We need a robot for our balance and manipulation research: a full-size humanoid that walks, squats, balances on one foot and uses both hands at a kitchen counter. We control it by joint torque, so it has to feel the load in its legs, waist and arms. Count on 63 driven axes in all, fingers, toes and eyes included. It should be adult-sized, no taller than 1.9 m standing straight, and no heavier than 80 kg ready to run. Each hand carries 1 kg with the arm stretched out, and has to get round a 66 mm drinks can. The knees must bend to 100 degrees and push the robot up again. Hips, knees and ankles need 300 degrees a second, otherwise it can't catch a stumble.

It runs from its own 48 V batteries, charged in place. Three of our PC/104 computers (90 x 96 mm boards) go on board. Leave the electronics in the open: students will probe and swap motor controllers every week, and shouldn't have to take a limb off for that. Between runs it hangs from the lab hoist by two straps. When somebody hits the stop button, or the batteries die, it has to settle slowly and not drop, and nobody should need power to free a trapped hand. It only ever works indoors, on flat floors.

We'll build one, so one a year at most. Our own precision workshop makes it: good at one-off metalwork, with a plastic printer in the corner. There will be no moulds or dies for a single robot, and two people do all the assembly.

**Design reasoning**

**1. What the tasks ask of the joints**

I size at the 80 kg limit, 785 N.
- Squat on two legs: half the weight on a level 415 mm thigh is at most 392 N x 0.415 m = 163 N m a knee.
- One foot, weight on the sole's front edge, 136 mm ahead of the ankle: 785 x 0.136 = 107 N m.
- One foot, weight 130 mm beside the hip: 785 x 0.13 = 102 N m.
- 1 kg in a palm 687 mm from the shoulder: 6.7 N m, plus the arm's own weight.

**2. One leg drive, twelve times**

Ball screws would suit the knee, but their lever changes with the angle and they don't suit a three-axis hip. I choose a rotary drive: an 85 mm frameless motor and a size 25 strain wave gear, 100:1, giving 75 N m rated, 157 peak and 336 degrees a second. The same motor behind 160:1 would reach only 210.

The drive is 112 mm across and 84 long. One 80 x 96 x 8 crossed roller bearing carries the link. The output is a spoke wheel of 7075 aluminium with strain gauges, which measures torque after the gear's friction. A 12 mm bore through the centre takes the limb's loom. Two smaller versions follow the same plan: size 20 at 160:1 for the waist (64 N m rated, 120 peak), and size 17 for the arms (27 and 37).

**3. Three hip axes through one point**

The axes cross at the hip's centre. Axis 1 leans 30 degrees inward; axis 3 points 42 degrees outward from the front and rises 20. Standing, these two are within about a degree of square, so they are far from lining up.

Drive 2 fills the space at the crossing. Drive 3 on its own axis, behind the bearing web, would reach 86 + 84 = 170 mm back and inward, toward the other leg's. It sits 143 mm away, down the thigh, and turns the joint through two equal cranks and two M8 rods. The cranks stay 32 degrees from dead centre at both ends of travel. There each rod carries 157 / (2 x 0.028 x sin 32°) = 5.3 kN.

**4. Knees that store the squat**

163 N m is more than the drive's peak. A larger knee drive would be a second design and more weight to swing. Two 40 N/mm springs in the thigh help instead. A 4 mm steel cable runs from a drum on the calf over a pulley and presses them as the knee bends. At 100 degrees they add 40 x (11 + 37.5) x 0.043 = 83 N m, so 240 is available. At the 110 degree stop the cable pulls 2.1 kN and breaks at 14. Both strands run plumb and slide on nothing.

The price is that a lifted leg bends against the springs. Past about 87 degrees they alone need more than the drive's rated torque. The longer motor called for below must cover that.

**5. Two drives share each ankle**

One drive an axis gives 75 N m where 107 is needed. Two drives in the calf push two rods behind an ankle cross: together they pitch, opposed they roll. With levers of 54 mm and rod pins 45.5 mm behind the cross, pitch gets 2 x 75 x 45.5 / 54 = 126 N m. The drives also stay out of the foot.

Pretensioned 4 mm cables link drums and levers at radii of 29 and 34 mm, all the calf has room for. At peak they pull 157 / 0.029 = 5.4 kN. The smaller bend is only 14.5 cable diameters, so these cables are wearing parts; their life must be found on a rig before release.

A six-axis force sensor sits under the cross, and seven load cells in sole, heel and toes show where the weight is.

**6. Trunk and arms**

The chest is a box 270 x 220 mm: floor, shelf and 3 mm walls. Batteries and two computers stand on the floor; the third computer is in the head, beside the cameras. The waist pitches and yaws.

Each arm has a curved slide that swings the shoulder 15 degrees either way, five drives and two wrist motors. The 1 kg leaves 20 N m of the shoulder's rating, enough for a 5.5 kg arm whose centre lies within 0.37 m.

**7. Air for the fingers**

Eleven gearmotors don't fit in a hand whose links are 15 x 10 mm. Small folded chambers at 4 bar lie over the finger joints, fed by 18 valves in the hand. Ring and little finger share valves. The thumb's first joint lies 45 mm off its opposition axis and opens 55 degrees for the can.

**8. A stop without holding brakes**

Brakes would lengthen every drive and lock a trapped hand in place. Instead, a contactor at rest lays the drives' supply on a 0.22 ohm resistor. Motors driven backward then brake themselves, with no battery, and no joint is locked. The stop also vents the fingers' air. Only the reset button restarts the robot.

**Making one robot**
- Highly loaded links, cranks and yokes: milled 7075. Frames and drive housings: 6061, turned or milled.
- Flat walls: laser-cut plate. Thigh panels: bent 5052 sheet.
- Ankle drums and levers, and the knee's pulley: hard anodised, so the strands don't bed in.
- Sensor caps, hand shells, crown and eyeballs: printed PA12, which needs no mould.
- Ankle crosses and rods: 42CrMo4.
- Bought: motors, gears, bearings, rod ends, force sensors, servo drives, valves and batteries.

**Looms and hoses**
- The limbs' looms pass through the centres of hip drives 2 and 3, the knees, the first two shoulder drives and the elbows; at the other joints they cross in slack loops, as the motor leads do.
- Each leg's loom hangs behind the waist. Two air hoses follow each arm.

**Assembly and service**
1. Build each drive on the bench; set the output's encoder disc with a feeler gauge.
2. Fit the first hip drives between the pelvis plates, then waist and chest.
3. Build each thigh. Hold the spring yoke down in a fixture while the cable's nipple goes into the drum.
4. Add calf and foot, and hang the leg on its second hip drive.
5. Add shoulder slides, neck, lifting plate, head and arms. Looms come last.
6. Inspect the ankle cables regularly; draw out a shim leaf to take up stretch.

**Check against the brief**
- Height: met, 1,721 mm standing straight against 1,900.
- Mass: 70 kg planned against 80, cables not yet weighed. To be confirmed on the scales. Each leg is about 18 kg by estimate, which is heavy to swing.
- 63 axes: met in number. The shared valves leave 59 that move independently. Freeing all 63 takes 22 valves a hand; whether that is needed is still to be asked.
- Torque sensing: met in 24 leg, waist and arm joints; the wrists have force sensors. Missed at the two shoulder slides, which have no gauges. Their plates need some between motor and carriage; whether the plates strain enough to be read is to be worked out.
- Squat: the bend is met, 110 degrees against 100. The push has 240 N m at peak against 163; keeping the weight over the feet that deep is to be tested.
- One foot: the ankle drives hold straight ahead, 126 N m against 107. The foot's force sensor is rated only 100 N m, so at 80 kg the weight must stay within 127 mm of the ankle, and the last 9 mm of the sole are missed. With the weight on the sole's inner front corner, roll comes on top and one drive needs 63 + 22 = 85 N m, above its 75 rated. The hip may need 102 if one axis takes it all, above its 75 rated and below its 157 peak. Long balancing is missed. In walking, loaded half the time, its root mean square is 102 x √0.5 = 72 N m, too near 75 to count as shown. The leg drives need a longer motor, rated for 102 N m at 300 degrees a second: about 13 x 102 / 75 = 18 mm instead of 13. Behind the ankle and first hip drives only 2 to 4 mm are free, so calf and pelvis must make room; the gear's life, the added mass and the other drives' clearance are to be worked out. The foot needs a force sensor for the ankle's peak, 2 x 157 x 45.5 / 54 = 265 N m, because a landing presses harder than the weight alone; whether one fits under the cross is to be checked.
- Speed: met by rating at 48 V, 336 degrees a second or more against 300. Below 48 x 300 / 336 = 43 V it is missed; how far the batteries sag is to be worked out, and the longer leg motor must be wound for that voltage. Under load, to be tested.
- 1 kg a hand: to be tested at full stretch. With both arms out and loaded, leaning past about 25 degrees should exceed the waist's rated torque. For long work like that, a stronger waist drive must be sized.
- 66 mm can: grip to be tested.
- Kitchen counter: to be tested. On a 900 mm top the palms reach √(687² - 490²) = 482 mm ahead of the shoulders.
- 48 V, charging in place, three computers: met, with two 48 V batteries, an inlet on the chest and three 96 x 90 mm stacks.
- Open electronics: 22 of 30 servo drives are in the open. Missed for the eight in the thighs, which stand in stacks of four behind screwed panels, with 18 mm for a key over the top screws. Whether they can be swapped with the leg on is to be tested. They must move to the outside of the thigh panels; their clearance to arms and other leg is to be worked out.
- Hoist: met with upright straps, two M8 eyes at 393 N each against 1,370, and 15,400 / 277 = 56 MPa in the lifting plate against 240. That takes a spreader bar above the head.
- Slow settling: to be tested. I expect about 20 degrees a second in a loaded leg joint. Stopped in mid-step, or with an ankle cable or hip bolt broken, the robot can still topple, and the hoist must follow every run with slack straps. Catching that fall is missed: even without slack, a sudden catch doubles the weight to 2 x 785 = 1,570 N, one strap may take it all, and an M8 eye is rated 1,370 N upright and less at a slant. The eyes and the lifting plate must be sized for the jolt; how hard it gets with the straps' slack and stretch, and how far they slant, is to be worked out first.
- Trapped hand: the fingers vent without power. The push that it takes to move an arm joint by hand is to be tested.
- Two people: not shown. A stand must hold the pelvis until the lifting plate is on.
- Other weak spots: a leg swings inward only 23 degrees before its bracket meets the pelvis; one foot takes about 8, crossed steps are to be worked out. The hip and ankle rods' bolts are held at one end only, at the hip with 5,300 x 6 / 50 = 636 MPa at peak. Unless their fatigue life proves enough, they need a second support.

The model that follows doesn't have these changes yet. All of them hold up its release: lifting eyes and plate, leg motors and their room in calf and pelvis, foot sensors, waist drive, rod bolts, slide gauges and thigh electronics.

design.py (build123d, millimetres) builds the pieces and their assembly, and ends with product, the parts list, where each made piece names the folder of its shop programs. Its other words: bodies: what moves as one, the first standing still; joins: how the copies of a body hold; joints: a tree, each at 0 in the pose drawn; stops: copies that meet at the end of a range; loops: pins that close a linkage; couples: gears, screws, belts and cables; springs: their two ends; cables: drawn only; order: each copy with the way it comes from, and how far; show: about six seconds of the product at work; yearly: how many are made in a year; spec: the ratings, loads, sizes and flows of such a product; drives: what moves each axis; tools: tool points with their payload; balances: it walks, flies, swims or balances. Part 1 of 6:

FILE: design.py
"""It faces -y; its left side is +x."""

from collections import defaultdict
from contextlib import contextmanager
from math import acos, asin, atan2, cos, degrees, hypot, pi, radians, sin, sqrt, tan
from types import SimpleNamespace

from build123d import *


# ---------------------------------------------------------------- Standard sizes
PITCH = {2: 0.4, 2.5: 0.45, 3: 0.5, 4: 0.7, 5: 0.8, 6: 1, 8: 1.25}  # ISO 261
TAP_DRILL = {2: 1.6, 2.5: 2.05, 3: 2.5, 4: 3.3, 5: 4.2, 6: 5, 8: 6.8}
CLEARANCE = {2: 2.4, 2.5: 2.9, 3: 3.4, 4: 4.5, 5: 5.5, 6: 6.6, 8: 9}  # ISO 273
CAP_HEAD = {2: (3.8, 1.5), 2.5: (4.5, 2), 3: (5.5, 2.5), 4: (7, 3), 5: (8.5, 4), 6: (10, 5), 8: (13, 6)}  # ISO 4762: head, key
COUNTERBORE = {2: 4.4, 2.5: 5, 3: 6.5, 4: 8, 5: 10, 6: 11}
BALL_BEARINGS = {"6805": (25, 37, 7, 28.8), "6803": (17, 26, 5, 19.9), "6703": (17, 23, 4, 19.2), "6801": (12, 21, 5, 14.9), "686": (6, 13, 5, 8.2),
                 "688": (8, 16, 5, 10.4), "696A": (6, 16, 5, 9.2)}  # bore, outside, width, inner ring
NUTS = {"ISO4032 M6": (6, 10, 5.2), "ISO4035 M8": (8, 13, 4)}  # thread, across flats, height
SLIP = 0.04  # play of a spigot or a running pin, off the shaft
PRESS, LIGHT_PRESS = 0.02, 0.01  # interference of a bearing seat, and of a miniature one
BOND = 0.06  # play of a bonded seat
PILOT = 0.02  # play of a pilot that centres a gear member, and of a bearing ring that slides
RUNNING = 0.1  # play of a drilled hole round a pin
PIN_OVER = 0.008  # of a dowel pin or D-shaft, m6
RACE_PIN, NEEDLE_CUP = 10, (14, 10)  # a hardened pin, and the HK1010 that runs on it
LEAD_IN = 0.4
CLAMP_GAP = 0.2  # stays open between two pieces that clamp a bearing ring or a shaft; a crossed roller ring is up to 0.12 under its width
BOARD = 1.6

X, Y, Z = Vector(1, 0, 0), Vector(0, 1, 0), Vector(0, 0, 1)
UP, DOWN = (Align.CENTER, Align.CENTER, Align.MIN), (Align.CENTER, Align.CENTER, Align.MAX)


# ---------------------------------------------------------------- Features
def polar(radius, angle):
    return radius * cos(radians(angle)), radius * sin(radians(angle))


def bolt_circle(d, count, start=90):
    return [polar(d / 2, start + 360 * k / count) for k in range(count)]


def both(*points):
    """Each point and its mirror image across x = 0."""
    return [(side * x, y) for x, y in points for side in (1, -1)]


def corners(x, y):
    return both((x, y), (x, -y))


def around(centre, points):
    return [(centre[0] + x, centre[1] + y) for x, y in points]


def symmetric(*points):
    """An outline from its right half, which runs from the bottom to the top."""
    return [*points, *((-p[0], *p[1:]) for p in points[::-1] if p[0])]


def top(z):
    return Z, z


def under(z):
    return -Z, z


def frame(origin, z=Z, x=X):
    return Plane(Vector(origin), x_dir=Vector(x), z_dir=Vector(z)).location


def spots(face, points):
    """Places on a face, z pointing out of it. A face is a Location, or (normal, coordinate) with points in the two other coordinates."""
    if isinstance(face, Location):
        return [face * Pos(*p) for p in points]
    normal, at = face
    k = [abs(v) for v in normal].index(1)
    return [frame((*p[:k], at, *p[k:]), normal, X if k else Y) for p in points]


def turned(*profile, plane=Plane.XY, mode=Mode.ADD):
    """Revolves a profile of (diameter, z) points; a third number breaks that corner by a chamfer."""
    points = []
    for before, here, after in zip(profile[-1:] + profile[:-1], profile, profile[1:] + profile[:1]):
        a, b, c = (Vector(p[0] / 2, p[1]) for p in (before, here, after))
        points += [b + (n - b).normalized() * here[2] for n in (a, c)] if len(here) > 2 else [b]
    with BuildSketch(Plane(plane.origin, x_dir=plane.x_dir, z_dir=-plane.y_dir)) as section:
        Polygon(*points, align=None)
    revolve(section.sketch, axis=Axis(plane.origin, plane.z_dir), mode=mode)


def outline(points, mode=Mode.ADD):
    """A polygon in the open sketch; a third number rounds that corner."""
    if sum(a[0] * b[1] - b[0] * a[1] for a, b in zip(points, points[1:] + points[:1])) < 0:
        points = points[::-1]
    with BuildSketch() as shape:
        Polygon(*(p[:2] for p in points), align=None)
        for p in points:
            if len(p) > 2 and p[2]:
                fillet(shape.vertices().sort_by_distance(p[:2])[0], p[2])
    add(shape.sketch, mode=mode)


def wrap(circles, mode=Mode.ADD):
    """The outline of a band round circles (x, y, radius), given anticlockwise; a radius of 0 is a corner."""
    ways = [degrees(atan2(b[1] - a[1], b[0] - a[0]) - acos((a[2] - b[2]) / hypot(b[0] - a[0], b[1] - a[1])))
            for a, b in zip(circles, circles[1:] + circles[:1])]
    rim = lambda c, angle: Vector(c[:2]) + Vector(polar(c[2], angle))
    edges = []
    for k, c in enumerate(circles):
        sweep_angle = (ways[k] - ways[k - 1]) % 360
        if c[2]:
            edges.append(Edge.make_three_point_arc(*(rim(c, ways[k - 1] + sweep_angle * t) for t in (0, 0.5, 1))))
        edges.append(Edge.make_line(rim(c, ways[k]), rim(circles[(k + 1) % len(circles)], ways[k])))
    add(Face(Wire(edges)), mode=mode)


def across(axis, at):
    """The sketch plane square to an axis; it takes the two other coordinates."""
    return Plane.YZ.offset(at) if axis == X else Plane.XZ.offset(-at) if axis == Y else Plane.XY.offset(at)


def disc(d, start, end, at=((0, 0),), axis=Z, mode=Mode.ADD):
    with Locations(*spots((axis, start), at)):
        Cylinder(d / 2, end - start, align=UP, mode=mode)


def bore(d, start, end, at=((0, 0),), axis=Z):
    disc(d, start, end, at, axis, Mode.SUBTRACT)


def slab(points, start, end, axis=Z, mode=Mode.ADD, draw=outline):
    with BuildSketch(across(axis, start)) as shape:
        draw(points)
    extrude(shape.sketch, end - start, dir=axis, mode=mode)


def band(circles, start, end, axis=Z, mode=Mode.ADD):
    slab(circles, start, end, axis, mode, wrap)


def pocket(points, start, end, axis=Z):
    slab(points, start, end, axis, Mode.SUBTRACT)


def box(x0, x1, y0, y1, radius=0):
    return [(x0, y0, radius), (x1, y0, radius), (x1, y1, radius), (x0, y1, radius)]


def drilled(face, points, profile):
    """Holes of one (diameter, depth) profile into a face."""
    with BuildPart() as tool:
        turned((0, 0), *((d, -depth) for d, depth in profile), *[(0, -profile[-1][1])] * bool(profile[-1][0]))
    with Locations(*spots(face, points)):
        add(tool.part, mode=Mode.SUBTRACT)


def through(face, points, d, depth):
    drilled(face, points, [(d, 0), (d, depth)])


def blind(face, points, d, depth):
    drilled(face, points, [(d, 0), (d, depth), (0, depth + 0.3 * d)])


def seat(face, points, d, depth):
    """Bearing seats and pilots, with their lead-in."""
    drilled(face, points, [(d + 2 * LEAD_IN, 0), (d, LEAD_IN), (d, depth)])


def spigot(face, d, height=1.5):
    for place in spots(face, [(0, 0)]):
        turned((0, 0), (d - SLIP, 0), (d - SLIP, height, LEAD_IN), (0, height), plane=Plane(place))


def tapped(face, points, size, depth):
    """Blind tapped holes: the thread, and below it the tap drill's run-out and point."""
    core, end = TAP_DRILL[size], depth + 2 * PITCH[size]
    drilled(face, points, [(size, 0), (size, depth), (core, depth), (core, end), (0, end + 0.3 * core)])


def counterbored(face, points, size, sunk, depth):
    drilled(face, points, [(COUNTERBORE[size], 0), (COUNTERBORE[size], sunk), (CLEARANCE[size], sunk), (CLEARANCE[size], depth)])


def make_ring(outside, inside, width):
    with BuildPart() as ring:
        turned(*((d, z, 0.3) for d, z in ((inside, 0), (outside, 0), (outside, width), (inside, width))))
    return ring.part


def make_screw(size, length):
    head, key = CAP_HEAD[size]
    with BuildPart() as screw:
        turned((0, -length), (size, -length, 0.12 * size), (size, 0), (head, 0), (head, size, 0.1 * size), (0, size))
        pocket(bolt_circle(key / cos(radians(30)), 6), 0.45 * size, size)
    return screw.part


def make_set_screw(size, length):
    with BuildPart() as screw:
        turned((0, -length), (size, -length, 0.12 * size), (size, 0), (0, 0))
        pocket(bolt_circle(size * 0.58, 6), -0.5 * size, 0)
    return screw.part


def make_nut(size, flats, height):
    with BuildPart() as nut:
        slab(bolt_circle(flats / cos(radians(30)), 6, 0), 0, height)
        bore(size, 0, height)
    return nut.part


def make_pin(d, length):
    with BuildPart() as pin:
        turned((0, 0), (d, 0, 0.1 * d), (d, length, 0.1 * d), (0, length))
    return pin.part


def make_race_pin(length):
    with BuildPart() as pin:
        add(make_pin(RACE_PIN, length))
        blind(top(length), [(0, 0)], TAP_DRILL[6], 10)  # the thread by which it is pulled out
    return pin.part


def make_tube(outside, inside, length):
    with BuildPart() as tube:
        turned((inside, 0), (outside, 0), (outside, length), (inside, length))
    return tube.part


def make_bearing_ring(number, inner):
    """In a rotor's bearings, of which one floats, the row of balls is a ridge on the inner ring that runs in the outer one's track"""
    inside, outside, width, between = BALL_BEARINGS[number]
    play = 0 if inner else 0.05
    low, high = width / 3 - play, 2 * width / 3 + play
    with BuildPart() as ring:
        add(make_ring(between, inside, width) if inner else make_ring(outside, between + 0.2, width))
        if number in (LEG.bearing, ARM.bearing, ARM.rear_bearing):
            turned((between - 1, low), (between + 2 + 4 * play, low), (between + 2 + 4 * play, high), (between - 1, high), mode=Mode.ADD if inner else Mode.SUBTRACT)
    return ring.part


# ---------------------------------------------------------------- Joint drives
# z runs from the output face to the rear. Rings are (outside, inside, from, to), bolt circles (diameter, count, screw),
# the window for the motor's leads is (radius, width), the groove for the torque gauges' lead ends at (radius, angle), and socket is the radius of the encoder socket's mouth.
# The strain wave gears are drawn round and toothless, and the spoke wheels and torque shafts without their strain gauges
LEG = SimpleNamespace(  # gear, motor, bearings and encoders inside the housing
    name="Leg", flange=88, pilot=66, output=(74, 6, 4), roller=(96, 80, 9, 17), flare=(112, 11, 20), mount=(104, 8, 4),
    spline=(85, 63.4, 34, 41), spigot=67, spline_bolts=(75, 12, 3), cup=(40, 8), cup_bolts=(30, 9, 5), tube=(15, 12),
    stator=(85, 61, 46, 70), rotor=(60, 53, 51, 66), bearing="6805", rear_bearing="6805", bearings_at=(44, 66), shaft_bore=16, wave_bolts=(20.5, 4, 2.5),
    body=93, lugs=(94, 8, 3), fins=100, cover=(74, 77), cap=(72, 84), cap_bolts=(62, 6, 2.5), magnet_seat=20, socket=23.5,
    window=(37.5, 7.5), gauges=(27, 50), nut=5, lengths=(16, 35), ratio=100, rated=75, peak=157, speed=336, gear="size 25", motor="85 x 13, 48 V 430 W 11 A", grams=(110, 90, 60, 80, 270, 100))
TORSO = SimpleNamespace(
    name="Torso", flange=70, pilot=48, output=(58, 6, 4), roller=(81, 65, 9, 17), flare=(96, 11, 19), mount=(88.5, 8, 3),
    spline=(70, 51.4, 32, 38), spigot=55, spline_bolts=(62, 12, 3), cup=(32, 8), cup_bolts=(24, 8, 5), tube=(15, 12),
    stator=(70, 51, 44, 72), rotor=(50, 43, 50, 68), bearing="6805", rear_bearing="6805", bearings_at=(42, 68), shaft_bore=16, wave_bolts=(20.5, 4, 2.5),
    body=77, lugs=(78, 8, 3), fins=84, cover=(76, 79), cap=(66, 86), cap_bolts=(56, 6, 2.5), magnet_seat=20, socket=23.5,
    window=(30.5, 6.5), gauges=(20.5, 45), nut=5, lengths=(16, 40), ratio=160, rated=64, peak=120, speed=130, gear="size 20, high torque", motor="70 x 18, 48 V 370 W 7 A", grams=(90, 50, 35, 50, 250, 90))
ARM = SimpleNamespace(
    name="Arm", flange=46, pilot=22, output=(32, 4, 4), roller=(51, 40, 7, 12), flare=(64, 8.5, 17), mount=(57.5, 6, 3),
    spline=(62, 44, 27, 33), spigot=48, spline_bolts=(56, 6, 3), cup=(27, 18), cup_bolts=(19.5, 6, 4), tube=(8, 6.4),
    stator=(50, 31, 39, 58), rotor=(30, 24, 42, 55), bearing="6803", rear_bearing="6703", bearings_at=(36, 54.8), shaft_bore=9, wave_bolts=(13, 4, 2),
    body=62, lugs=(56, 6, 3), cover=(60, 63), cap=(62, 70), cap_bolts=(40, 2, 2), magnet_seat=12, socket=19.5,
    window=(20, 6.5), gauges=(9.2, 90), nut=4, lengths=(50, 55), ratio=100, rated=27, peak=37, speed=200, gear="size 17", motor="50 x 14, 48 V 180 W 5 A", grams=(30, 55, 20, 40, 105, 30))
FINE_PITCH = 0.75  # of the ring nuts
DRIVE_FLOOR = 5
RECESS = 2
FIN_GROOVES, FIN_PITCH, FIN_GROOVE = 4, 2.6, 1.5
LUG = 3.5
CUP_WALL = 0.6
CUP_RECESS, WAVE_RECESS = 1, 1.5  # centre the flexspline in the spoke wheel, and the wave generator on the rotor shaft
WAVE_SPRING = 0.8  # fitted height, 1.6 free; it preloads the rotor's bearings
WINDOW_SWEEP, CAP_SECTOR, BOARD_NOTCH = 11, 22, 9  # half angles of the lead window and of the cap's opening; half width
TUBE_BUSH = (3, 2)  # larger than the centre tube by, length
OUTPUT_DOWEL, DOWEL_ANGLES, SPARE_ANGLES = 4, (30, 150), (90, 210, 270, 330)  # between an output's six screws; the dowels let a link fit one way only
# An arm's torque shaft: its flange, the neck for the gauges (56 MPa at the rated torque), its head, and the flexspline's pilot
SHAFT_FLANGE, SHAFT_NECK, SHAFT_HEAD, CUP_PILOT, SLEEVE_BORE = 4.5, (14, 6, 6), 25.5, 10, 26
# The gauges' four-core lead runs in a groove of the output's face to the centre tube, and through it to a slack turn at the rear
GAUGE_LEAD, GAUGE_GROOVE, GAUGE_HOLE = 1, (3.2, 1.5), 2.8  # its diameter; width and depth; the way from an arm drive's neck to the groove
CAP_HOLE = (7, 18)  # for an arm drive's lead: diameter, radius
# Each encoder chip faces the two tracks of a code disc: the rotor's disc lies under the board, the output's above it
CODE_DISC, DISC_HUB = (29, 1), (3, 0.8)  # diameter, thickness; larger than its seat by, length
CHIP_RADIUS, CHIP_HEIGHT, CHIP_GAP = 11.24, 0.9, 0.4  # of an iC-MU on 32 pole pairs of 1.28
DISC_FACE, DISC_PLAY = CHIP_HEIGHT + CHIP_GAP, 0.3  # from the board; behind an arm rotor's disc


def holes(circle, turn=0):
    """The holes of a bolt circle; they lie alike on both sides of the y axis."""
    d, count, _ = circle
    return bolt_circle(d, count, 90 + 180 / count + turn)


def on_output(d, angles, turn=0):
    return [polar(d.output[0] / 2, angle + turn) for angle in angles]


def lead_window(d):
    radius, width = d.window
    with BuildSketch() as window:
        SlotArc(Edge.make_circle(radius, start_angle=90 - WINDOW_SWEEP, end_angle=90 + WINDOW_SWEEP), width)
    extrude(window.sketch, d.cover[1], mode=Mode.SUBTRACT)


def gauge_groove(d):
    end = polar(*d.gauges)
    with BuildSketch(Plane.XY.offset(RECESS)) as way_in:
        SlotCenterPoint((end[0] / 2, end[1] / 2), end, GAUGE_GROOVE[0])
    extrude(way_in.sketch, GAUGE_GROOVE[1], mode=Mode.SUBTRACT)


def lug_rim(d):
    """The diameter to which a motor piece is turned before its lugs are milled."""
    return d.lugs[0] + 2 * LUG + 1


def fin_grooves(d):
    """(root diameter, from, width) of each groove between the cooling fins."""
    middle = (d.stator[2] - 1 + d.cover[0]) / 2
    return [(d.stator[0] + 4, middle + (k - (FIN_GROOVES - 1) / 2) * FIN_PITCH - FIN_GROOVE / 2, FIN_GROOVE) for k in range(FIN_GROOVES)]


def groove(root, start, width):
    turned((root, start), (root + 40, start), (root + 40, start + width), (root, start + width), mode=Mode.SUBTRACT)


def lugged(d, z0, z1):
    """Cuts the rim of a motor piece back to its body and lugs."""
    with BuildSketch(Plane.XY.offset(z0)) as shape:
        Circle(d.fins / 2 + 5)
        with BuildSketch() as keep:
            Circle(d.body / 2)
            with Locations(*holes(d.lugs)):
                Circle(LUG)
            fillet([v for v in keep.vertices() if abs(hypot(v.X, v.Y) - d.body / 2) < 0.01 and abs(v.Y) > 1], 3.2)
        add(keep.sketch, mode=Mode.SUBTRACT)
    extrude(shape.sketch, z1 - z0, mode=Mode.SUBTRACT)


def make_bearing_housing(d):
    """Its face stays clear of the link, so that the mounting screws clamp the output bearing's outer ring between the two shoulders."""
    flare, face, cone = d.flare[0], d.flare[1] + CLAMP_GAP, d.flare[2]
    race, rear = d.roller[0] - PRESS, d.spline[2]
    room = d.roller[0] - (2 if d is ARM else 5)
    with BuildPart() as housing:
        turned((race, face, LEAD_IN), (flare, face, LEAD_IN), (flare, cone), (d.spline[0], rear), (d.spigot, rear, LEAD_IN),
               (d.spigot, rear - DRIVE_FLOOR), (room, rear - DRIVE_FLOOR), (room, d.roller[3]), (race, d.roller[3]))
        tapped(under(face), holes(d.mount), d.mount[2], (6 if d is ARM else 7.5) - CLAMP_GAP)
        if d is ARM:
            tapped(top(rear), holes(d.lugs), d.lugs[2], 8)
        else:
            bore(CLEARANCE[d.spline_bolts[2]], rear - DRIVE_FLOOR, rear, holes(d.spline_bolts))
    return housing.part


def make_spoke_wheel(d):
    _, land, front, back = d.roller
    room, web, end = d.spline[1] + 4, d.cup[1], back + 6
    with BuildPart() as wheel:
        turned((d.pilot, 0, LEAD_IN), (d.flange, 0, LEAD_IN), (d.flange, front - 1.5), (land + 5, front - 1.5), (land + 5, front), (land, front),
               (land, back - 0.2), (land - 2, back - 0.2), (land - 2, end, 0.8), (room, end, LEAD_IN), (room, web + CUP_RECESS),
               (d.cup[0] + PILOT, web + CUP_RECESS, 0.3), (d.cup[0] + PILOT, web), (d.tube[0] + BOND, web, LEAD_IN), (d.tube[0] + BOND, RECESS), (d.pilot, RECESS))
        with BuildSketch() as windows:
            for k in range(4):
                middle, width = (d.pilot + d.cup[0]) / 4 + 0.5, (d.pilot - d.cup[0]) / 2 - 2.5
                SlotArc(Edge.make_circle(middle, start_angle=90 * k + 22, end_angle=90 * k + 68), width)
        extrude(windows.sketch, web + CUP_RECESS, mode=Mode.SUBTRACT)
        gauge_groove(d)
        tapped(under(0), holes(d.output) + on_output(d, SPARE_ANGLES if d is LEG else ()), d.output[2], 9)
        blind(under(0), on_output(d, DOWEL_ANGLES), OUTPUT_DOWEL - PRESS, 7)
        bore(d.cup_bolts[2], RECESS, web, holes(d.cup_bolts))
    return wheel.part


def make_ring_nut(d):
    _, land, _, back = d.roller
    with BuildPart() as nut:
        turned((land - 2, back + 1.5), (land - 1, back + 1.5), (land - 1, back), (land + 5, back, LEAD_IN), (land + 5, back + d.nut, LEAD_IN), (land - 2, back + d.nut))
        for x in (-1, 1):
            pocket(box(x * (land / 2 - 3), x * (land / 2 + 4), -2.25, 2.25), back + d.nut - 1, back + d.nut)
    return nut.part


def make_circular_spline(d):
    outside, inside, front, back = d.spline
    spigot = d.spigot - SLIP
    with BuildPart() as spline:
        turned((inside, front - 2), (spigot, front - 2), (spigot, front), (outside, front), (outside, back), (spigot, back), (spigot, back + 2), (inside, back + 2))
        bore(CLEARANCE[d.spline_bolts[2]], front, back, holes(d.spline_bolts))
    return spline.part


def make_flexspline(d):
    boss, front = d.cup
    outside, end, hole = d.spline[1] - 0.4, d.spline[3], CUP_PILOT if d is ARM else d.tube[0] + 1
    with BuildPart() as cup:
        turned((hole, front), (boss, front), (boss, front + 3 - CUP_WALL), (outside, front + 3 - CUP_WALL), (outside, end),
               (outside - 2 * CUP_WALL, end), (outside - 2 * CUP_WALL, front + 3), (hole, front + 3))
        bore(CLEARANCE[d.cup_bolts[2]], front, front + 3, holes(d.cup_bolts))
    return cup.part


def make_wave_generator(d):
    _, inside, front, back = d.spline
    outside, hub, land = inside - 0.6 - 2 * CUP_WALL, BALL_BEARINGS[d.bearing][3] - 0.4, d.bearings_at[0]
    pilot = BALL_BEARINGS[d.bearing][0] + PRESS / 2 + PILOT
    with BuildPart() as plug:
        turned((d.shaft_bore, land - 4), (hub, land - 4), (hub, front), (outside, front), (outside, back - 0.5), (hub + 2, back - 0.5),
               (hub + 2, land - 2), (hub, land - 2), (hub, land), (pilot, land, 0.3), (pilot, land - WAVE_RECESS), (d.shaft_bore, land - WAVE_RECESS))
        bore(CLEARANCE[d.wave_bolts[2]], land - 4, land, holes(d.wave_bolts))
    return plug.part


def make_motor_plate(d):
    race, width = BALL_BEARINGS[d.bearing][1] - PRESS, BALL_BEARINGS[d.bearing][2]
    front, back, land = d.spline[3], d.stator[2], d.bearings_at[0]
    rim, pilot = lug_rim(d), d.stator[0] - SLIP
    with BuildPart() as plate:
        turned((d.spigot, front, LEAD_IN), (rim, front), (rim, back - 1), (pilot, back - 1), (pilot, back, 0.3), (race + 4, back),
               (race + 4, land + width - 1), (race, land + width - 1, LEAD_IN), (race, land), (race - 3, land), (race - 3, front + 2.1), (d.spigot, front + 2.1))
        lugged(d, front, back)
        bore(d.spline_bolts[2], front, back, holes(d.spline_bolts))
        bore(d.lugs[2], front, back, holes(d.lugs))
    return plate.part


def make_finned_housing(d):
    front, back = d.stator[2] - 1, d.cover[0]
    rim, middle, half = lug_rim(d), (front + back) / 2, (FIN_GROOVES + 1) * FIN_PITCH / 2 - FIN_GROOVE / 2
    with BuildPart() as housing:
        turned((d.stator[0], front, LEAD_IN), (rim, front), (rim, back), (d.stator[0], back, LEAD_IN))
        for sizes in fin_grooves(d):
            groove(*sizes)
        lugged(d, front, middle - half)
        lugged(d, middle + half, back)
        bore(CLEARANCE[d.lugs[2]], front, back, holes(d.lugs))
    return housing.part


def make_rear_cover(d):
    race, width = BALL_BEARINGS[d.rear_bearing][1] + PILOT, BALL_BEARINGS[d.rear_bearing][2] + WAVE_SPRING
    (front, back), land = d.cover, d.bearings_at[1]
    rim, pilot = lug_rim(d), d.stator[0] - SLIP
    with BuildPart() as cover:
        turned((race, land + 1, LEAD_IN), (race + 4, land + 1), (race + 4, front - 2), (pilot, front - 2, LEAD_IN), (pilot, front), (rim, front),
               (rim, back), (race - 4, back), (race - 4, land + width), (race, land + width))
        lugged(d, front, back)
        bore(CLEARANCE[d.lugs[2]], front, back, holes(d.lugs))
        bore(d.cap_bolts[2], front - 2, back, holes(d.cap_bolts))
        lead_window(d)
    return cover.part


def make_rotor_shaft(d):
    (land, _, width, shoulder), (_, _, rear_width, rear_shoulder) = BALL_BEARINGS[d.bearing], BALL_BEARINGS[d.rear_bearing]
    land += PRESS / 2
    (front, rear), drum, end = d.bearings_at, d.rotor[1] - BOND, d.cover[1] - DISC_FACE - CODE_DISC[1]
    a, b, nose = front + width + 2, rear - 2, front - WAVE_RECESS + 0.1
    with BuildPart() as shaft:
        turned((d.shaft_bore, nose), (land, nose, LEAD_IN), (land, front + width), (shoulder - 0.8, front + width), (shoulder - 0.8, a), (drum, a, LEAD_IN),
               (drum, b, LEAD_IN), (rear_shoulder - 0.8, b), (rear_shoulder - 0.8, rear), (land, rear), (land, rear + rear_width, LEAD_IN),
               (d.magnet_seat - BOND, rear + rear_width), (d.magnet_seat - BOND, end, 0.2), (d.shaft_bore, end))
        tapped(under(nose), holes(d.wave_bolts), d.wave_bolts[2], 6.2)
        if drum - shoulder > 18:
            bore(8, a, b, bolt_circle((drum + shoulder) / 2, 10))
    return shaft.part


def make_centre_tube(d):
    (outside, inside), front = d.tube, RECESS + GAUGE_GROOVE[1]
    with BuildPart() as tube:
        turned((inside, front), (outside, front), (outside, d.cap[1]), (inside, d.cap[1]))
    return tube.part


def make_code_disc(seat_d, hole):
    """Its magnetised face lies at z = 0, and the hub by which it is bonded behind it."""
    (outside, thickness), (wider, length) = CODE_DISC, DISC_HUB
    with BuildPart() as code:
        disc(outside, 0, thickness)
        disc(seat_d + wider, thickness, thickness + length)
        bore(hole, 0, thickness)
        bore(seat_d, thickness, thickness + length)
    return code.part


def make_encoder_board(d):
    with BuildPart() as board:
        disc(d.cap[0] - (16 if d is ARM else 1), 0, BOARD)
        bore(d.tube[0] + 1, 0, BOARD)
        side = -1 if d is ARM else 1  # an arm's board has its socket across from the notch for the motor's leads
        pocket(box(-BOARD_NOTCH, BOARD_NOTCH, side * (d.window[0] - d.window[1] / 2 - 0.5), side * d.cap[0], 1.5), 0, BOARD)
        bore(CLEARANCE[d.cap_bolts[2]], 0, BOARD, holes(d.cap_bolts))
    return board.part


def make_sensor_cap(d):
    (outside, back), front, hole = d.cap, d.cover[1] + BOARD, d.tube[0] + TUBE_BUSH[0] + 0.2
    with BuildPart() as cap:
        turned((d.cap_bolts[0] - 6, front), (outside, front), (outside, back, 1), (hole, back), (hole, back - TUBE_BUSH[1]), (hole + 6, back - TUBE_BUSH[1]),
               (hole + 6, back - 1.2), (d.cap_bolts[0] - 6, back - 1.2))
        pocket([polar(radius, 90 + s * CAP_SECTOR) for radius, s in ((hole, -1), (outside, -1), (outside, 1), (hole, 1))], front, back)
        counterbored(top(back), holes(d.cap_bolts), d.cap_bolts[2], 2.5, back - front)
    return cap.part


def make_torque_shaft():
    d, head = ARM, ARM.cup[1]
    with BuildPart() as shaft:
        turned((d.pilot, 0, LEAD_IN), (d.flange, 0, LEAD_IN), (d.flange, SHAFT_FLANGE), (SLEEVE_BORE + PRESS, SHAFT_FLANGE), (SLEEVE_BORE + PRESS, SHAFT_NECK[1] - 0.25),
               (SHAFT_HEAD, SHAFT_NECK[1]), (SHAFT_HEAD, head, 0.2), (CUP_PILOT - PILOT, head), (CUP_PILOT - PILOT, head + 2, 0.3), (d.tube[0] + BOND, head + 2),
               (d.tube[0] + BOND, RECESS), (d.pilot, RECESS))
        groove(*SHAFT_NECK)
        gauge_groove(d)
        bore(GAUGE_HOLE, RECESS, SHAFT_NECK[1], [polar(*d.gauges)])
        bore(CLEARANCE[d.output[2]], 0, SHAFT_FLANGE, holes(d.output))
        bore(d.cup_bolts[2], sum(SHAFT_NECK[1:]), head, holes(d.cup_bolts))
    return shaft.part


def make_bearing_sleeve():
    """Carries an arm drive's output bearing, so that the torque shaft's neck sees torque alone. The link's screws clamp the shaft's flange to it."""
    d = ARM
    _, land, front, back = d.roller
    with BuildPart() as sleeve:
        turned((SLEEVE_BORE, SHAFT_FLANGE, 0.3), (land + 4, SHAFT_FLANGE), (land + 4, front), (land, front), (land, back - 0.2), (land - 2, back - 0.2),
               (land - 2, back + d.nut + 0.8, 0.6), (SLEEVE_BORE, back + d.nut + 0.8))
        tapped(under(SHAFT_FLANGE), holes(d.output), d.output[2], 7.5)
    return sleeve.part


def make_arm_motor_housing():
    d = ARM
    race, front, land = BALL_BEARINGS[d.bearing][1] - PRESS, d.spline[3], d.bearings_at[0]
    with BuildPart() as housing:
        turned((d.spigot, front, LEAD_IN), (d.body, front, 0.2), (d.body, d.cover[0], 0.2), (d.stator[0], d.cover[0], 0.3), (d.stator[0], d.stator[2]), (race, d.stator[2], LEAD_IN),
               (race, land), (race - 3, land), (race - 3, front + 2.1), (d.spigot, front + 2.1))
        bore(CLEARANCE[d.lugs[2]], front, d.cover[0], holes(d.lugs))
    return housing.part


def make_arm_rear_cover():
    d = ARM
    race, width = BALL_BEARINGS[d.rear_bearing][1] + PILOT, BALL_BEARINGS[d.rear_bearing][2] + WAVE_SPRING
    (front, back), land, pilot = d.cover, d.bearings_at[1], d.stator[0] - SLIP
    mouth, recess, floor = d.rotor[3] + 0.6, CODE_DISC[0] + 2, back - DISC_FACE - CODE_DISC[1] - DISC_PLAY
    with BuildPart() as cover:
        turned((race, mouth, LEAD_IN), (race + 3, mouth), (race + 3, front - 1.5), (pilot, front - 1.5, 0.3), (pilot, front), (d.body, front),
               (d.body, back, 0.2), (recess, back), (recess, floor), (race - 4, floor), (race - 4, land + width), (race, land + width))
        bore(CLEARANCE[d.lugs[2]], front, back, holes(d.lugs))
        bore(d.cap_bolts[2], front - 1.5, back, holes(d.cap_bolts))
        lead_window(d)
    return cover.part


def make_arm_end_cap():
    d = ARM
    front, back, hole = d.cover[1], d.cap[1], d.tube[0] + TUBE_BUSH[0] + BOND
    with BuildPart() as cap:
        turned((d.cap[0] - 14, front), (d.cap[0], front, 0.2), (d.cap[0], back, 0.2), (hole, back), (hole, back - 1.5), (d.cap[0] - 14, back - 1.5))
        bore(CLEARANCE[d.lugs[2]], front, back, holes(d.lugs))
        bore(CAP_HOLE[0], back - 1.5, back, [(0, CAP_HOLE[1])])
    return cap.part


def drive_seat(d, at=(0, 0), face=None, thickness=6, sunk=0):
    """What a link needs to take a drive whose flared housing lies on its upper face: the bearing's pilot, the way for the flange, the screw holes."""
    face = d.flare[1] if face is None else face
    points = [(at[0] + x, at[1] + y) for x, y in holes(d.mount)]
    bore(d.flange + (2 if d is ARM else 4), face - thickness, face, [at])
    seat(top(face), [at], d.roller[0] + SLIP, d.flare[1] - d.roller[2])
    if sunk:
        counterbored(under(face - thickness), points, d.mount[2], sunk, thickness)
    else:
        bore(CLEARANCE[d.mount[2]], face - thickness, face, points)


def output_face(d, face, thickness, turn=0, cable_way=None):
    """What a link needs on a drive's output: the spigot, the cable way, and the holes for screws and dowels."""
    spigot(face, d.pilot)
    through((face[0], face[1] + 1.5 * sum(face[0])), [(0, 0)], cable_way or d.tube[0] + 1, thickness + 1.5)
    output_holes(d, face, thickness, turn)


def output_holes(d, face, thickness, turn=0):
    through(face, holes(d.output, turn), CLEARANCE[d.output[2]], thickness)
    if d is not ARM:
        through(face, on_output(d, DOWEL_ANGLES, turn), OUTPUT_DOWEL + PRESS, thickness)


def make_mirrored(piece):
    with BuildPart() as other:
        add(mirror(piece, Plane.YZ, mode=Mode.PRIVATE))
    return other.part


# ---------------------------------------------------------------- Small drives, belts, rods and boards
def gearmotor(name, case, flange, holes_at, screw, screw_length, pilot, shaft, grams, finish, sold_as, folded=None):
    return SimpleNamespace(name=name, case=case, flange=flange, holes=holes_at, screw=screw, screw_length=screw_length, pilot=pilot, shaft=shaft,
                           grams=grams, finish=finish, sold_as=sold_as, folded=folded)


# case (diameter, length with gearhead and encoders), flange (side, thickness), shaft (diameter, length)
# folded: the motor lies beside its gearhead (distance, length of the spur stage that joins them, length of motor and encoder)
ENCODERS = "with 512-step encoder and 12-bit absolute encoder on its output"
TOE_MOTOR = gearmotor("Toe", (26, 70), (30, 3), 12, 2.5, 8, 13, (8, 28), 170, "#2a4fa8 paint", "DC gear motor 26 x 70 overall, 24 V 20 W, 128:1, with encoder and long shaft")
NECK_MOTOR = gearmotor("Neck", (22, 52), (26, 3), 10, 2.5, 8, 13, (6, 14), 95, "black", f"DC gear motor 22 x 52 overall, 24 V 11 W, 159:1, {ENCODERS}")
LOWER_NECK_MOTOR = gearmotor("Lower neck", (23, 86), (26, 3), 10, 2.5, 8, 13, (6, 14), 180, "black", f"DC gear motor: motor 23 x 42, 24 V 17 W, gearhead 37 long, 415:1, {ENCODERS}")
FOLDED_NECK_MOTOR = gearmotor("Folded neck", (23, 52), (26, 3), 10, 2.5, 8, 13, (6, 14), 200, "black",
                              f"parallel DC gear motor: motor 23 x 42, 24 V 17 W, beside a gearhead 37 long, 415:1, {ENCODERS}", (26, 8, 45))
EYE_MOTOR = gearmotor("Eye", (16, 45), (20, 2), 7.5, 2, 5, 8, (3, 11), 45, "black", f"DC gear motor: motor 15 x 24, 24 V 3 W, gearhead 16 x 18, 76:1, {ENCODERS}")
PAN_MOTOR = gearmotor("Pan", (16, 32), (20, 2), 7.5, 2, 5, 8, (3, 11), 50, "black",
                      f"parallel DC gear motor: motor 15 x 24, 24 V 3 W, beside a gearhead 16 x 18, 76:1, {ENCODERS}", (19, 5, 26))
WRIST_MOTOR = gearmotor("Wrist", (28, 36), (32, 3), 13, 2.5, 8, 13, (6, 14), 120, "aluminium", "brushless servo actuator size 25, 48 V 60 W, strain wave 100:1, two encoders")
SLIDE_MOTOR = gearmotor("Slide", (42, 58), (46, 4), 19, 3, 10, 18, (8, 25), 330, "aluminium", "brushless servo actuator size 38, 48 V 130 W, strain wave 100:1, two encoders")
FLAT = 0.5
# A steel bar that two M3 screws (2.5 kN each) draw onto a 6 mm shaft's flat: 4 N m by friction alone, and 8 more before an edge of the flat lifts
SHAFT_CLAMP, CLAMP_SCREWS = (17, 7, 5), both((5.5, 0))
CLAMP_FACE = WRIST_MOTOR.shaft[0] / 2 - FLAT - CLAMP_GAP  # of a hub, from the shaft's axis
TAKE_UP = 0.7  # each way: the holes of a motor's flange are slots, by which its belt is tensioned


def belt(name, pitch, teeth, between, width, bores, finish="#b8432e rubber"):
    small, large = (count * pitch / pi for count in teeth)
    return SimpleNamespace(name=name, pitch=pitch, teeth=teeth, small=small, large=large, between=between, width=width, bores=bores, finish=finish)


# The red belts are AT3, polyurethane on steel cords: 60 N a mm of width, and 4 N a mm on each tooth in mesh.
# At the peak torque they pull 39 (toes, 10 teeth), 42 (wrist, 12) and 29 N a mm (neck, 8).
# pitch, teeth of the motor's and the joint's pulley, distance, width, the pulleys' D-bores
TOE_BELT = belt("Toe", 3, (20, 20), 48, 16, (8, 6))
WRIST_BELT = belt("Wrist", 3, (24, 24), 46.5, 10, (6, 6))
NECK_BELT = belt("Neck", 3, (18, 36), 35, 8, (6, 14))
EYE_BELT = belt("Eye", 2, (16, 25), 43.4, 4, (3, 6), "black rubber")
BELT_BACK, PULLEY_RIM = 1, 0.7  # belts and pulleys are drawn without teeth

HIP_ROD = SimpleNamespace(name="Hip", size=8, eye=(24, 9), ball=(15.9, 12), shank=12.5, reach=36, screwed=12, nut="ISO4035 M8")  # ISO 12240-4, series K
ANKLE_ROD = SimpleNamespace(**{**vars(HIP_ROD), "name": "Ankle"})
ROD_SPARE = 7  # thread for the lock nut and for setting the length
ROD_PIN = (18, 25)  # plain shank and length of a rod eye's fitted bolt, whose shank sits in a reamed seat

SERVO = (46, 55, 15)
SMALL_BOARD = (46, 56)
BOARD_HOLES = both((19, 0))
BUS_SOCKETS, SENSOR_SOCKET = corners(17.5, 9.5), (0, -20)  # on a servo drive's carrier
MOTOR_SOCKETS, SMALL_SENSOR_SOCKET = corners(19, 13.5), (0, 23)  # on a motor board
CELL_SOCKETS = [(9 * (k - 1.5), 24) for k in range(4)] + [(9 * k, 17.5) for k in (-1, 0, 1)]  # on a foot's board
TOE_SOCKET, FORCE_SOCKET = (19, -13.5), (-19, -10.4)
BOARD_SPACER, STACK_PITCH = 3, 29
BUSH = 5  # length of a cable bush
BOARD_RESTS = [(0, -17), (0, 17)]  # bear the push on a motor board's plugs


def shaft_section(d, flat, start, end, mode=Mode.ADD):
    """A round shaft or bore, with its flat toward +y."""
    with BuildSketch(Plane.XY.offset(start)) as shape:
        Circle(d / 2)
        if flat:
            outline(box(-d, d, d / 2 - flat, d), Mode.SUBTRACT)
    extrude(shape.sketch, end - start, mode=mode)


def make_gearmotor_case(g):
    (d, length), (width, thickness) = g.case, g.flange
    with BuildPart() as case:
        turned((0, -length), (d - 2, -length, 0.5), (d - 2, 7 - length), (d, 7 - length), (d, -thickness), (g.pilot - SLIP, -thickness), (g.pilot - SLIP, 1, 0.2),
               (g.shaft[0] + 0.1, 1), (g.shaft[0] + 0.1, -8), (0, -8))
        slab(box(-width / 2, width / 2, -width / 2, width / 2, 2), -thickness, 0)
        bore(g.shaft[0] + 0.1, -8, 0)
        if g.folded:
            beside, stage, motor = g.folded
            slab(box(-d / 3, d / 3, -beside, 0), -length, stage - length)
            disc(d, -length, stage + motor - length, [(0, -beside)])
        with BuildSketch() as slots:
            with Locations(*corners(g.holes, g.holes)):
                SlotCenterToCenter(2 * TAKE_UP, CLEARANCE[g.screw], rotation=90)
        extrude(slots.sketch, -thickness, mode=Mode.SUBTRACT)
    return case.part


def make_gearmotor_shaft(g):
    d, length = g.shaft
    with BuildPart() as shaft:
        disc(d - 0.02, -7.9, length)
        pocket(box(-d, d, d / 2 - FLAT, d), 2, length)
    return shaft.part


def make_shaft_clamp():
    length, width, thickness = SHAFT_CLAMP
    with BuildPart() as bar:
        slab(box(-length / 2, length / 2, -width / 2, width / 2, 1), 0, thickness)
        bore(CLEARANCE[3], 0, thickness, CLAMP_SCREWS)
    return bar.part


def make_d_shaft(length):
    with BuildPart() as shaft:
        turned((0, 0), (6 + PIN_OVER, 0, 0.3), (6 + PIN_OVER, length, 0.3), (0, length))
        pocket(box(-6, 6, 3 - FLAT, 6), 0, length)
    return shaft.part


def make_pulley(d, width, hole, outer):
    """With one flange: the joint's pulley has it inside and the motor's outside, so that the closed belt slides on between the two."""
    end = width + 2 * PULLEY_RIM
    with BuildPart() as pulley:
        disc(d, 0, end)
        disc(d + 2.4, *((end - 0.5, end) if outer else (0, 0.5)))
        shaft_section(hole + BOND, FLAT, 0, end, Mode.SUBTRACT)
    return pulley.part


def motor_slide(g, at, start, end):
    """The opening in which a belt's motor shifts along its slots."""
    bore(g.pilot + 2 * TAKE_UP + 0.2, start, end, [at])


def belt_length(b):
    return 2 * b.between + radians(90) * (b.small + b.large) + (b.large - b.small) ** 2 / 4 / b.between


def make_belt(b):
    with BuildPart() as loop:
        for more, mode in ((BELT_BACK, Mode.ADD), (0, Mode.SUBTRACT)):
            band([(0, 0, b.large / 2 + more), (0, b.between, b.small / 2 + more)], PULLEY_RIM, PULLEY_RIM + b.width, mode=mode)
    return loop.part


def make_rod_end(r):
    with BuildPart() as end:
        disc(r.eye[0], -r.eye[1] / 2, r.eye[1] / 2)
        turned((0, r.eye[0] / 2 - 3), (r.eye[1] - 1, r.eye[0] / 2 - 3), (r.shank, r.eye[0] / 2 + 3), (r.shank, r.reach, 0.5), (r.size, r.reach),
               (r.size, r.reach - r.screwed - 3), (0, r.reach - r.screwed - 3), plane=Plane(frame((0, 0, 0), Y, X)))
        Sphere(r.ball[0] / 2 + 0.03, rotation=(0, 0, -90), mode=Mode.SUBTRACT)
    return end.part


def make_rod_ball(r):
    with BuildPart() as ball:
        Sphere(r.ball[0] / 2)
        disc(r.eye[0], -r.ball[1] / 2, r.ball[1] / 2, mode=Mode.INTERSECT)
        bore(r.size + SLIP, -r.ball[1], r.ball[1])
    return ball.part


def make_rod(r, between):
    with BuildPart() as rod:
        disc(r.size, 0, between - 2 * (r.reach - r.screwed))
    return rod.part


def rod_pin_seat(face, points, ahead, depth):
    """ahead: how much of the bolt's shank lies in the ball and its spacer."""
    size, seat_depth = HIP_ROD.size, ROD_PIN[0] - ahead + 0.5
    drilled(face, points, [(size + PILOT, 0), (size + PILOT, seat_depth), (size, seat_depth), (size, depth)])


def make_servo_drive():
    width, length, height = SERVO
    with BuildPart() as drive:
        slab(box(-width / 2, width / 2, -length / 2, length / 2, 1), 0, 3)
        slab(box(-width / 2 + 1, width / 2 - 1, -length / 2 + 1, length / 2 - 1, 2), 3, height - 3)
        disc(6, height - 3, height, BOARD_HOLES)
        disc(4, height - 3, height, corners(19, 22))
        bore(CLEARANCE[3], 0, height, BOARD_HOLES)
    return drive.part


def make_small_board(size=SMALL_BOARD, points=BOARD_HOLES):
    with BuildPart() as board:
        slab(box(-size[0] / 2, size[0] / 2, -size[1] / 2, size[1] / 2), 0, BOARD)
        bore(3.2, 0, BOARD, points)
    return board.part


def make_stack_spacer():
    height = STACK_PITCH - SERVO[2] - BOARD
    with BuildPart() as spacer:
        slab(bolt_circle(6.35, 6), 0, height)
        disc(3, -22, 0)
        bore(3, height - 8, height)
    return spacer.part


# ---------------------------------------------------------------- Hip
HIP_X = 130
HIP_LEAN, HIP_SPLAY, HIP_RISE = 30, 42, 20  # axis 1 leans inward; axis 3 points outward from the front, and rises
HIP_FLANGE = (58, 65)  # along axis 1, from the hip's centre
RING = 58  # radius of a link round a leg drive
HIP_SUNK = 1.5  # the heads of the second drive's screws stay so far clear of the hip arm
HIP_ROOT = (28, 46.5, -14)  # between the housing's ring and its flange: half width, front, underside
COLLAR = (LEG.flare[0] + 0.6, 24)  # bore, top
HIP_EARS = (27, 25, 34)  # the collar's higher part on each side of the flange's screws: from x, from y, top
HIP_BEARING = (65, 40, 10)
HIP_JOURNAL = (60, 76)  # the arm's end and the bearing's shoulder, along axis 3
JOURNAL_BOLTS, RETAINER_BOLTS = (30, 8, 5), (71, 12, 3)
BRACKET_WEB = (-86, -79)
BRACKET_HEAD = 42
LOWER_CRANK = (-25, -141)
CRANK_FACE, CRANK_RADIUS, CRANK_BOSS, CRANK_PHASE = -100, 28, 5.5, -45
BRACKET_HOLES = [(-78, -70, 14), (-101, -67, 16), (-127, -64, 20), (-157, -60, 24)]  # y, z, diameter
BRACKET_SLOPE = 15
RIM_HOLES = (4.2, 4, -78, range(30, 151, 30))  # round the bracket's head: diameter, depth, z, angles
THIGH, SHANK, ANKLE_HEIGHT = 415, 380, 95
THIGH_TOP = -203
LEG_AXIS = (-13, -20)  # where the thigh's middle lies, from the hip's centre
FOOT_BOLTS = [(LOWER_CRANK[0] + x, y) for x, y in both((52, -6), (52, -24))]  # on the bracket's foot


def bracket_foot():
    """The face on which the hip bracket stands, in the bracket's coordinates; z points up the thigh."""
    return Rot(HIP_RISE - 90, 0, 0) * Pos(0, 0, THIGH_TOP)


def collar(height):
    """Leaves half a collar round a leg drive's flared housing, toward the link's root. It stiffens the ring, so that more screws than the two at the root take its bending."""
    bore(COLLAR[0], LEG.flare[1], height)
    pocket(box(-2 * RING, 2 * RING, -2 * RING, 0), LEG.flare[1], height)


def make_hip_housing():
    (inner, outer), (half, front, low), (between, start, high) = HIP_FLANGE, HIP_ROOT, HIP_EARS
    with BuildPart() as housing:
        band([(0, 0, RING), (44, inner, 0), (-44, inner, 0)], 4, high)
        collar(high)
        pocket(box(-2 * RING, 2 * RING, 0, start), COLLAR[1], high)
        pocket(box(-between, between, 0, inner, 4.1), COLLAR[1], high)
        disc(LEG.flange - 2, inner, outer, axis=Y)
        slab(symmetric((half, front, 1), (half, inner, 4.6), (half + 5, inner), (half + 5, inner + 1)), low, 4)
        for x, y in holes(LEG.mount):
            if y > front:  # the way to a mounting screw
                pocket(box(x - 4.6, x + 4.6, 0, y + 4.6, 4.5), low, 4)
        drive_seat(LEG, thickness=7, sunk=HIP_SUNK)
        output_face(LEG, (Y, outer), outer - inner)
        through((Y, outer), on_output(LEG, SPARE_ANGLES), CLEARANCE[4], outer - inner)
        through((Y, outer), on_output(LEG, DOWEL_ANGLES), OUTPUT_DOWEL + PRESS, outer - start)  # the dowels are driven in through the collar
        bore(LEG.tube[0] + 1, LEG.flange / 2, outer, axis=Y)
    return housing.part

def make_hip_arm():
    (end, shoulder), (_, journal, width) = HIP_JOURNAL, HIP_BEARING
    with BuildPart() as arm:
        band([(0, 0, 42), (24, end, 0), (-24, end, 0)], -24, 0)
        pocket(box(-50, 50, -50, 42), -24, -10)
        turned((0, end), (journal + 7, end), (journal + 7, shoulder), (journal, shoulder), (journal, shoulder + width - 0.1, LEAD_IN), (0, shoulder + width - 0.1),
               plane=Plane(frame((0, 0, 0), Y, X)))
        output_face(LEG, top(0), 10)
        tapped((Y, shoulder + width - 0.1), holes(JOURNAL_BOLTS), 5, 11)
    return arm.part


def make_hip_bracket():
    (x, y), (back, front) = LOWER_CRANK, BRACKET_WEB
    race, _, width = HIP_BEARING
    rise = tan(radians(BRACKET_SLOPE))
    with BuildPart() as bracket:
        band([(0, 0, BRACKET_HEAD), (x, y, RING + 6), (x - RING - 6, -220, 0), (x + RING + 6, -220, 0), (x + RING + 6, y, 0)], back, -20)
        pocket([(60, -70), (-30, -70), (-230, -70 + 200 * rise), (-230, 0), (60, 0)], -100, 100, X)
        with Locations(bracket_foot()):
            Box(400, 400, 100, align=DOWN, mode=Mode.SUBTRACT)
        band([(-11, -76, 38), (x, y, RING)], front, 0, mode=Mode.SUBTRACT)
        drive_seat(LEG, LOWER_CRANK, front, front - back)
        pocket(box(x - 30, x + 30, -230, y - 30), back, 0)
        bore(2 * BRACKET_HEAD + 2, back, back + CLAMP_GAP)  # the retainer bears on the outer ring alone
        seat(under(back + CLAMP_GAP), [(0, 0)], race - PRESS, width - CLAMP_GAP)
        bore(race - 7, back, 0)
        tapped(under(back + CLAMP_GAP), holes(RETAINER_BOLTS), 3, 8 - CLAMP_GAP)
        for angle in RIM_HOLES[3]:
            blind(Rot(0, 0, angle) * frame((BRACKET_HEAD, 0, RIM_HOLES[2]), X, Y), [(0, 0)], *RIM_HOLES[:2])
        bore(22, back, front, [(-10, -62)])
        for y_at, z_at, d in BRACKET_HOLES:
            bore(d, -100, 100, [(y_at, z_at)], X)
        tapped(bracket_foot() * Rot(180, 0, 0), [(u, -v) for u, v in FOOT_BOLTS], 5, 9)
    return bracket.part


def make_hip_retainer():
    with BuildPart() as ring:
        turned((HIP_BEARING[0] - 7, 0), (2 * BRACKET_HEAD, 0), (2 * BRACKET_HEAD, 3), (HIP_BEARING[0] - 7, 3))
        bore(CLEARANCE[3], 0, 3, holes(RETAINER_BOLTS))
    return ring.part


def crank_pins(thickness):
    disc(13, CRANK_FACE - CRANK_BOSS, CRANK_FACE, both((CRANK_RADIUS, 0)))
    rod_pin_seat(under(CRANK_FACE - CRANK_BOSS), both((CRANK_RADIUS, 0)), HIP_ROD.ball[1], CRANK_BOSS + thickness)


def make_upper_crank():
    with BuildPart() as crank:
        disc(76, CRANK_FACE, CRANK_FACE + 7)
        disc(HIP_BEARING[1] + 7, CRANK_FACE, BRACKET_WEB[0])
        crank_pins(7)
        counterbored(under(CRANK_FACE), holes(JOURNAL_BOLTS), 5, 5.2, 14)
    return crank.part


def make_lower_crank():
    with BuildPart() as crank:
        disc(LEG.flange - 2, CRANK_FACE, CRANK_FACE + 10)
        output_face(LEG, top(CRANK_FACE + 10), 10, 90)
        crank_pins(11.5)
        counterbored(under(CRANK_FACE), holes(LEG.output, 30), 4, 4.2, 10)
    return crank.part


# ---------------------------------------------------------------- Thigh and knee; z counts from the knee's axis
THIGH_FLAT, THIGH_CORNER, THIGH_SLOT, THIGH_SHEET, THIGH_BEND = 60, 31, 14, 2, 2
THIGH_BASE = (63, 71)
THIGH_LID = THIGH + THIGH_TOP  # top of the upper plate
THIGH_REAR = 46
PANEL_ROWS = (67, THIGH_LID - 12)
PANEL_SCREW, PANEL_NOTCH = 9.5, 22
PANEL_DOWEL, PANEL_DOWELS = (4, 6), (0, 15.5)  # on the middle facet of a front and a rear panel
# Two flat-wire springs of 40 N/mm, 114 free and 50 solid, are 62 long at 110 degrees (900 MPa). They then add the 90 N m that take the knee from 157 to its 247.
KNEE_SPRING = (46, 103, 9, (8, 4.8))  # outside, length with the knee straight, coils, the wire's width and height
SPRING_SEAT = (29.5, 4)  # centres a spring's end
# The knee's rope is the ankles' (compacted, 6 x 37 wires, 14 kN), greased. It rises plumb from the drum to the yoke's pulley, and touches nothing else
KNEE_ROPE, KNEE_DRUM, KNEE_OUTPUT = 4, 43, -12  # the rope, the radius of its middle on the drum
PULLEY_REACH, PULLEY, PULLEY_HUB = 36, (78, 7.2), 18  # to the rope's middle; outside and width of the rim
ROPE_GROOVE = 4.15  # the width of the round-bottomed groove in drum and pulley
KNEE_GROOVE, PULLEY_GROOVE = (2 * KNEE_DRUM - KNEE_ROPE, -6), (2 * PULLEY_REACH - KNEE_ROPE, 0)  # root diameter, middle
KNEE_ANCHOR, DRUM_BORE = 284, 50  # where the rope ends on the drum
ROPE_RISE, ROPE_HOLE = (KNEE_OUTPUT + KNEE_GROOVE[1], -KNEE_DRUM), 13  # where the rope leaves the drum; its nipple passes the base's hole
YOKE_TURN = 81  # from x to the pulley's plane, which passes between the springs
YOKE_AT = Pos(*ROPE_RISE) * Rot(0, 0, YOKE_TURN) * Pos(PULLEY_REACH, 0)  # the pulley's middle, with x along its plane to the rear
POST, POST_SCREW, YOKE_POSTS = 18, 4, [(-24.5, -28), (24.5, 28)]  # front and rear, from the pulley's middle
*POSTS, ROPE_STUD = (tuple((YOKE_AT * Pos(*spot)).position)[:2] for spot in (*YOKE_POSTS, (PULLEY_REACH, 0)))
STUD, STUD_SLEEVE = (6, 25, 10), (7.5, 20)  # the rope's dead end: thread, its length, its depth in the knee ring; the swaged part
# Without power the brake resistor lets the springs straighten the knee at 20 degrees a second at most: the buffer takes under 0.1 J, and then 2.8 MPa.
KNEE_STOP, KNEE_LUG, BUFFER = 2, (6, 55), (14, 9, 4)  # degrees past straight; the lug's face and height
STOP_BLOCK, STOP_SCREWS = (-36, 25, 13, 17), both((6, 0))  # x of its middle, width, depth, height
STOP_SUNK = 4.5  # the screws' tips stay clear of the rear post's foot
NIPPLE, ANCHOR_SLOT, ANCHOR_INSET, ANCHOR_BEND = (10, 9), 4.4, 7.5, 12
YOKE_HEIGHT, GUIDE_BUSH, YOKE_PIN, YOKE_DROP = 19, 15, RACE_PIN, 12  # the pin lies so far under the springs' tops
YOKE_FORK, YOKE_WEB = (9, -9.5, 10.5), 18  # half width, outer and inner face; the inner face of the web from the fork to the bridge
YOKE_NOSE, YOKE_NOTCH = -50, -4.5  # the bridge's front; the room for the servo drives
LID_HOLE, CABLE_HOLE, BASE_HOLE = (41, -20), 15, (16, (40.5, -21))
KNEE_RING_BOLTS, SUNK_RING_BOLTS = [(-6, -10), (-6, 10)], [(4, -24.5), (4, 24.5)]  # the sunk ones lie under the front spring and the servo drives
STACK_AT = (22.5, 16)
CHEEK_BOLTS = [(x, y) for x in (-46, -33) for y in (-24, 24)]
DIAGONAL = (THIGH_FLAT + THIGH_CORNER) / sqrt(2)
FACET = (THIGH_FLAT - THIGH_CORNER) / sqrt(2)


def octagon(flat, corner, radius=0):
    return [(*p, radius) for p in symmetric((corner, -flat), (flat, -corner), (flat, corner), (corner, flat))]


def anchor_at(d, angle):
    return polar(d / 2 - ANCHOR_INSET, angle)


def rope_anchor(d, angle, sense, start, floor, seat_floor):
    """The pocket of a rope's nipple in a drum, and the slot that leads the rope there; sense: 1 if the rope comes round anticlockwise."""
    inner, outer, rim = d / 2 - ANCHOR_INSET - ANCHOR_SLOT / 2, d / 2 - ANCHOR_INSET + ANCHOR_SLOT / 2, d / 2 - 0.05
    lead = acos((inner - ANCHOR_BEND) / (rim - ANCHOR_BEND))
    knee = (rim - inner * cos(lead)) / sin(lead)
    leave = Vector(polar(rim, degrees(lead))) + Vector(polar(4, degrees(lead) + 90))
    points = [(outer, 0, 0), (inner, 0, 0), (inner, knee, ANCHOR_BEND), (leave.X, leave.Y, 0), (leave.X, d / 2 + 5, 0), (outer, d / 2 + 5, 0)]
    with BuildSketch(Plane(Pos(0, 0, start) * Rot(0, 0, angle))) as slot:
        outline([(x, -sense * y, radius) for x, y, radius in points])
    extrude(slot.sketch, floor - start, mode=Mode.SUBTRACT)
    bore(NIPPLE[0] + RUNNING, start, seat_floor, [anchor_at(d, angle)])


def panel_screws(rear):
    """The faces of a thigh panel that carry a screw, in the panel's coordinates: y outward through its middle facet."""
    flange = lambda s: Rot(0, 0, -45 * s) * frame((-s * (THIGH_CORNER - PANEL_SCREW), THIGH_FLAT, 0), Y, X)
    return [flange(1), frame((PANEL_SCREW, DIAGONAL, 0), Y, X) if rear else flange(-1)]


def panel_dowel(rear):
    return frame((PANEL_DOWELS[rear], DIAGONAL, 0), Y, X)


def panels():
    """Each thigh panel: whether it is a rear one, and its place. A rear panel's whole flange lies at the side."""
    middle = sum(PANEL_ROWS)
    return [(False, Rot(0, 0, 135)), (False, Rot(0, 0, -135)), (True, Rot(0, 0, -45)), (True, Rot(0, 0, 45) * Pos(0, 0, middle) * Rot(0, 180, 0))]


def panel_threads(z):
    for rear, place in panels():
        for face in panel_screws(rear):
            at = Plane(place * face)
            tapped(frame((at.origin.X, at.origin.Y, z), at.z_dir, Z), [(0, 0)], 4, 7.5)
        at = Plane(place * panel_dowel(rear))
        blind(frame((at.origin.X, at.origin.Y, z), at.z_dir, Z), [(0, 0)], PANEL_DOWEL[0] - PRESS, PANEL_DOWEL[1] - THIGH_SHEET + 0.6)


def make_thigh_panel(rear):
    low, high = PANEL_ROWS[0] - 4, PANEL_ROWS[1] + 4
    reach = (THIGH_CORNER - THIGH_SLOT) / sqrt(2)
    out, shift = THIGH_SHEET / sqrt(2), THIGH_SHEET * tan(radians(22.5))
    inner = both((FACET + reach, DIAGONAL - reach), (FACET, DIAGONAL))
    with BuildPart() as panel:
        slab([inner[0], (*inner[2], THIGH_BEND), (*inner[3], THIGH_BEND), inner[1], (inner[1][0] - out, inner[1][1] + out),
              (-FACET - shift, DIAGONAL + THIGH_SHEET, THIGH_BEND + THIGH_SHEET), (FACET + shift, DIAGONAL + THIGH_SHEET, THIGH_BEND + THIGH_SHEET),
              (inner[0][0] + out, inner[0][1] + out)], low, high)
        for z in PANEL_ROWS:
            for face in panel_screws(rear):
                through(Pos(0, 0, z) * face * Pos(0, 0, THIGH_SHEET), [(0, 0)], CLEARANCE[4], THIGH_SHEET)
            through(Pos(0, 0, z) * panel_dowel(rear) * Pos(0, 0, THIGH_SHEET), [(0, 0)], PANEL_DOWEL[0] + PRESS, THIGH_SHEET)
        if rear:
            for z in (low, high - PANEL_NOTCH):
                pocket(box(-50, 2, 0, 100), z, z + PANEL_NOTCH)
    return panel.part


def bracket_on_lid():
    """The hip bracket's foot on the thigh's upper plate."""
    return Pos(-LEG_AXIS[0], -LEG_AXIS[1], THIGH_LID) * Rot(0, 0, HIP_SPLAY)


def make_thigh_lid():
    foot = bracket_on_lid()
    with BuildPart() as lid:
        disc(154, THIGH_LID - 8, THIGH_LID)
        slab(octagon(THIGH_FLAT, THIGH_CORNER, 3), THIGH_LID - 16, THIGH_LID - 8)
        for half, front, rear, radius, depth in ((40, -46, 44, 26, 10), (24, 30, 60, 8, 5)):  # for the drive's flare and for the rod ends
            with BuildSketch(Plane(foot)) as recess:
                outline(box(LOWER_CRANK[0] - half, LOWER_CRANK[0] + half, front, rear, radius))
            extrude(recess.sketch, -depth, mode=Mode.SUBTRACT)
        seat(under(THIGH_LID - 16), POSTS, POST + SLIP, 2)
        with BuildSketch(Plane(YOKE_AT).offset(THIGH_LID)) as window:  # for the pulley's top
            outline(box(-28, 28, -7, 7, 6.5))
        extrude(window.sketch, -16, mode=Mode.SUBTRACT)
        bore(CABLE_HOLE, THIGH_LID - 16, THIGH_LID, [LID_HOLE])
        counterbored(foot * Pos(0, 0, -16) * Rot(180, 0, 0), [(u, -v) for u, v in FOOT_BOLTS], 5, 5.2, 16)
        panel_threads(PANEL_ROWS[1])
    return lid.part


def stop_block_at():
    return STOP_BLOCK[0], KNEE_LUG[0] + BUFFER[2] + STOP_BLOCK[2] / 2


def make_stop_block():
    _, width, depth, height = STOP_BLOCK
    with BuildPart() as block:
        slab(box(-width / 2, width / 2, -depth / 2, depth / 2, 1), -height, 0)
        counterbored(under(-height), STOP_SCREWS, 5, STOP_SUNK, height)
    return block.part


def make_pad(width, length, thickness):
    with BuildPart() as pad:
        slab(box(-width / 2, width / 2, -length / 2, length / 2, 2), 0, thickness)
    return pad.part
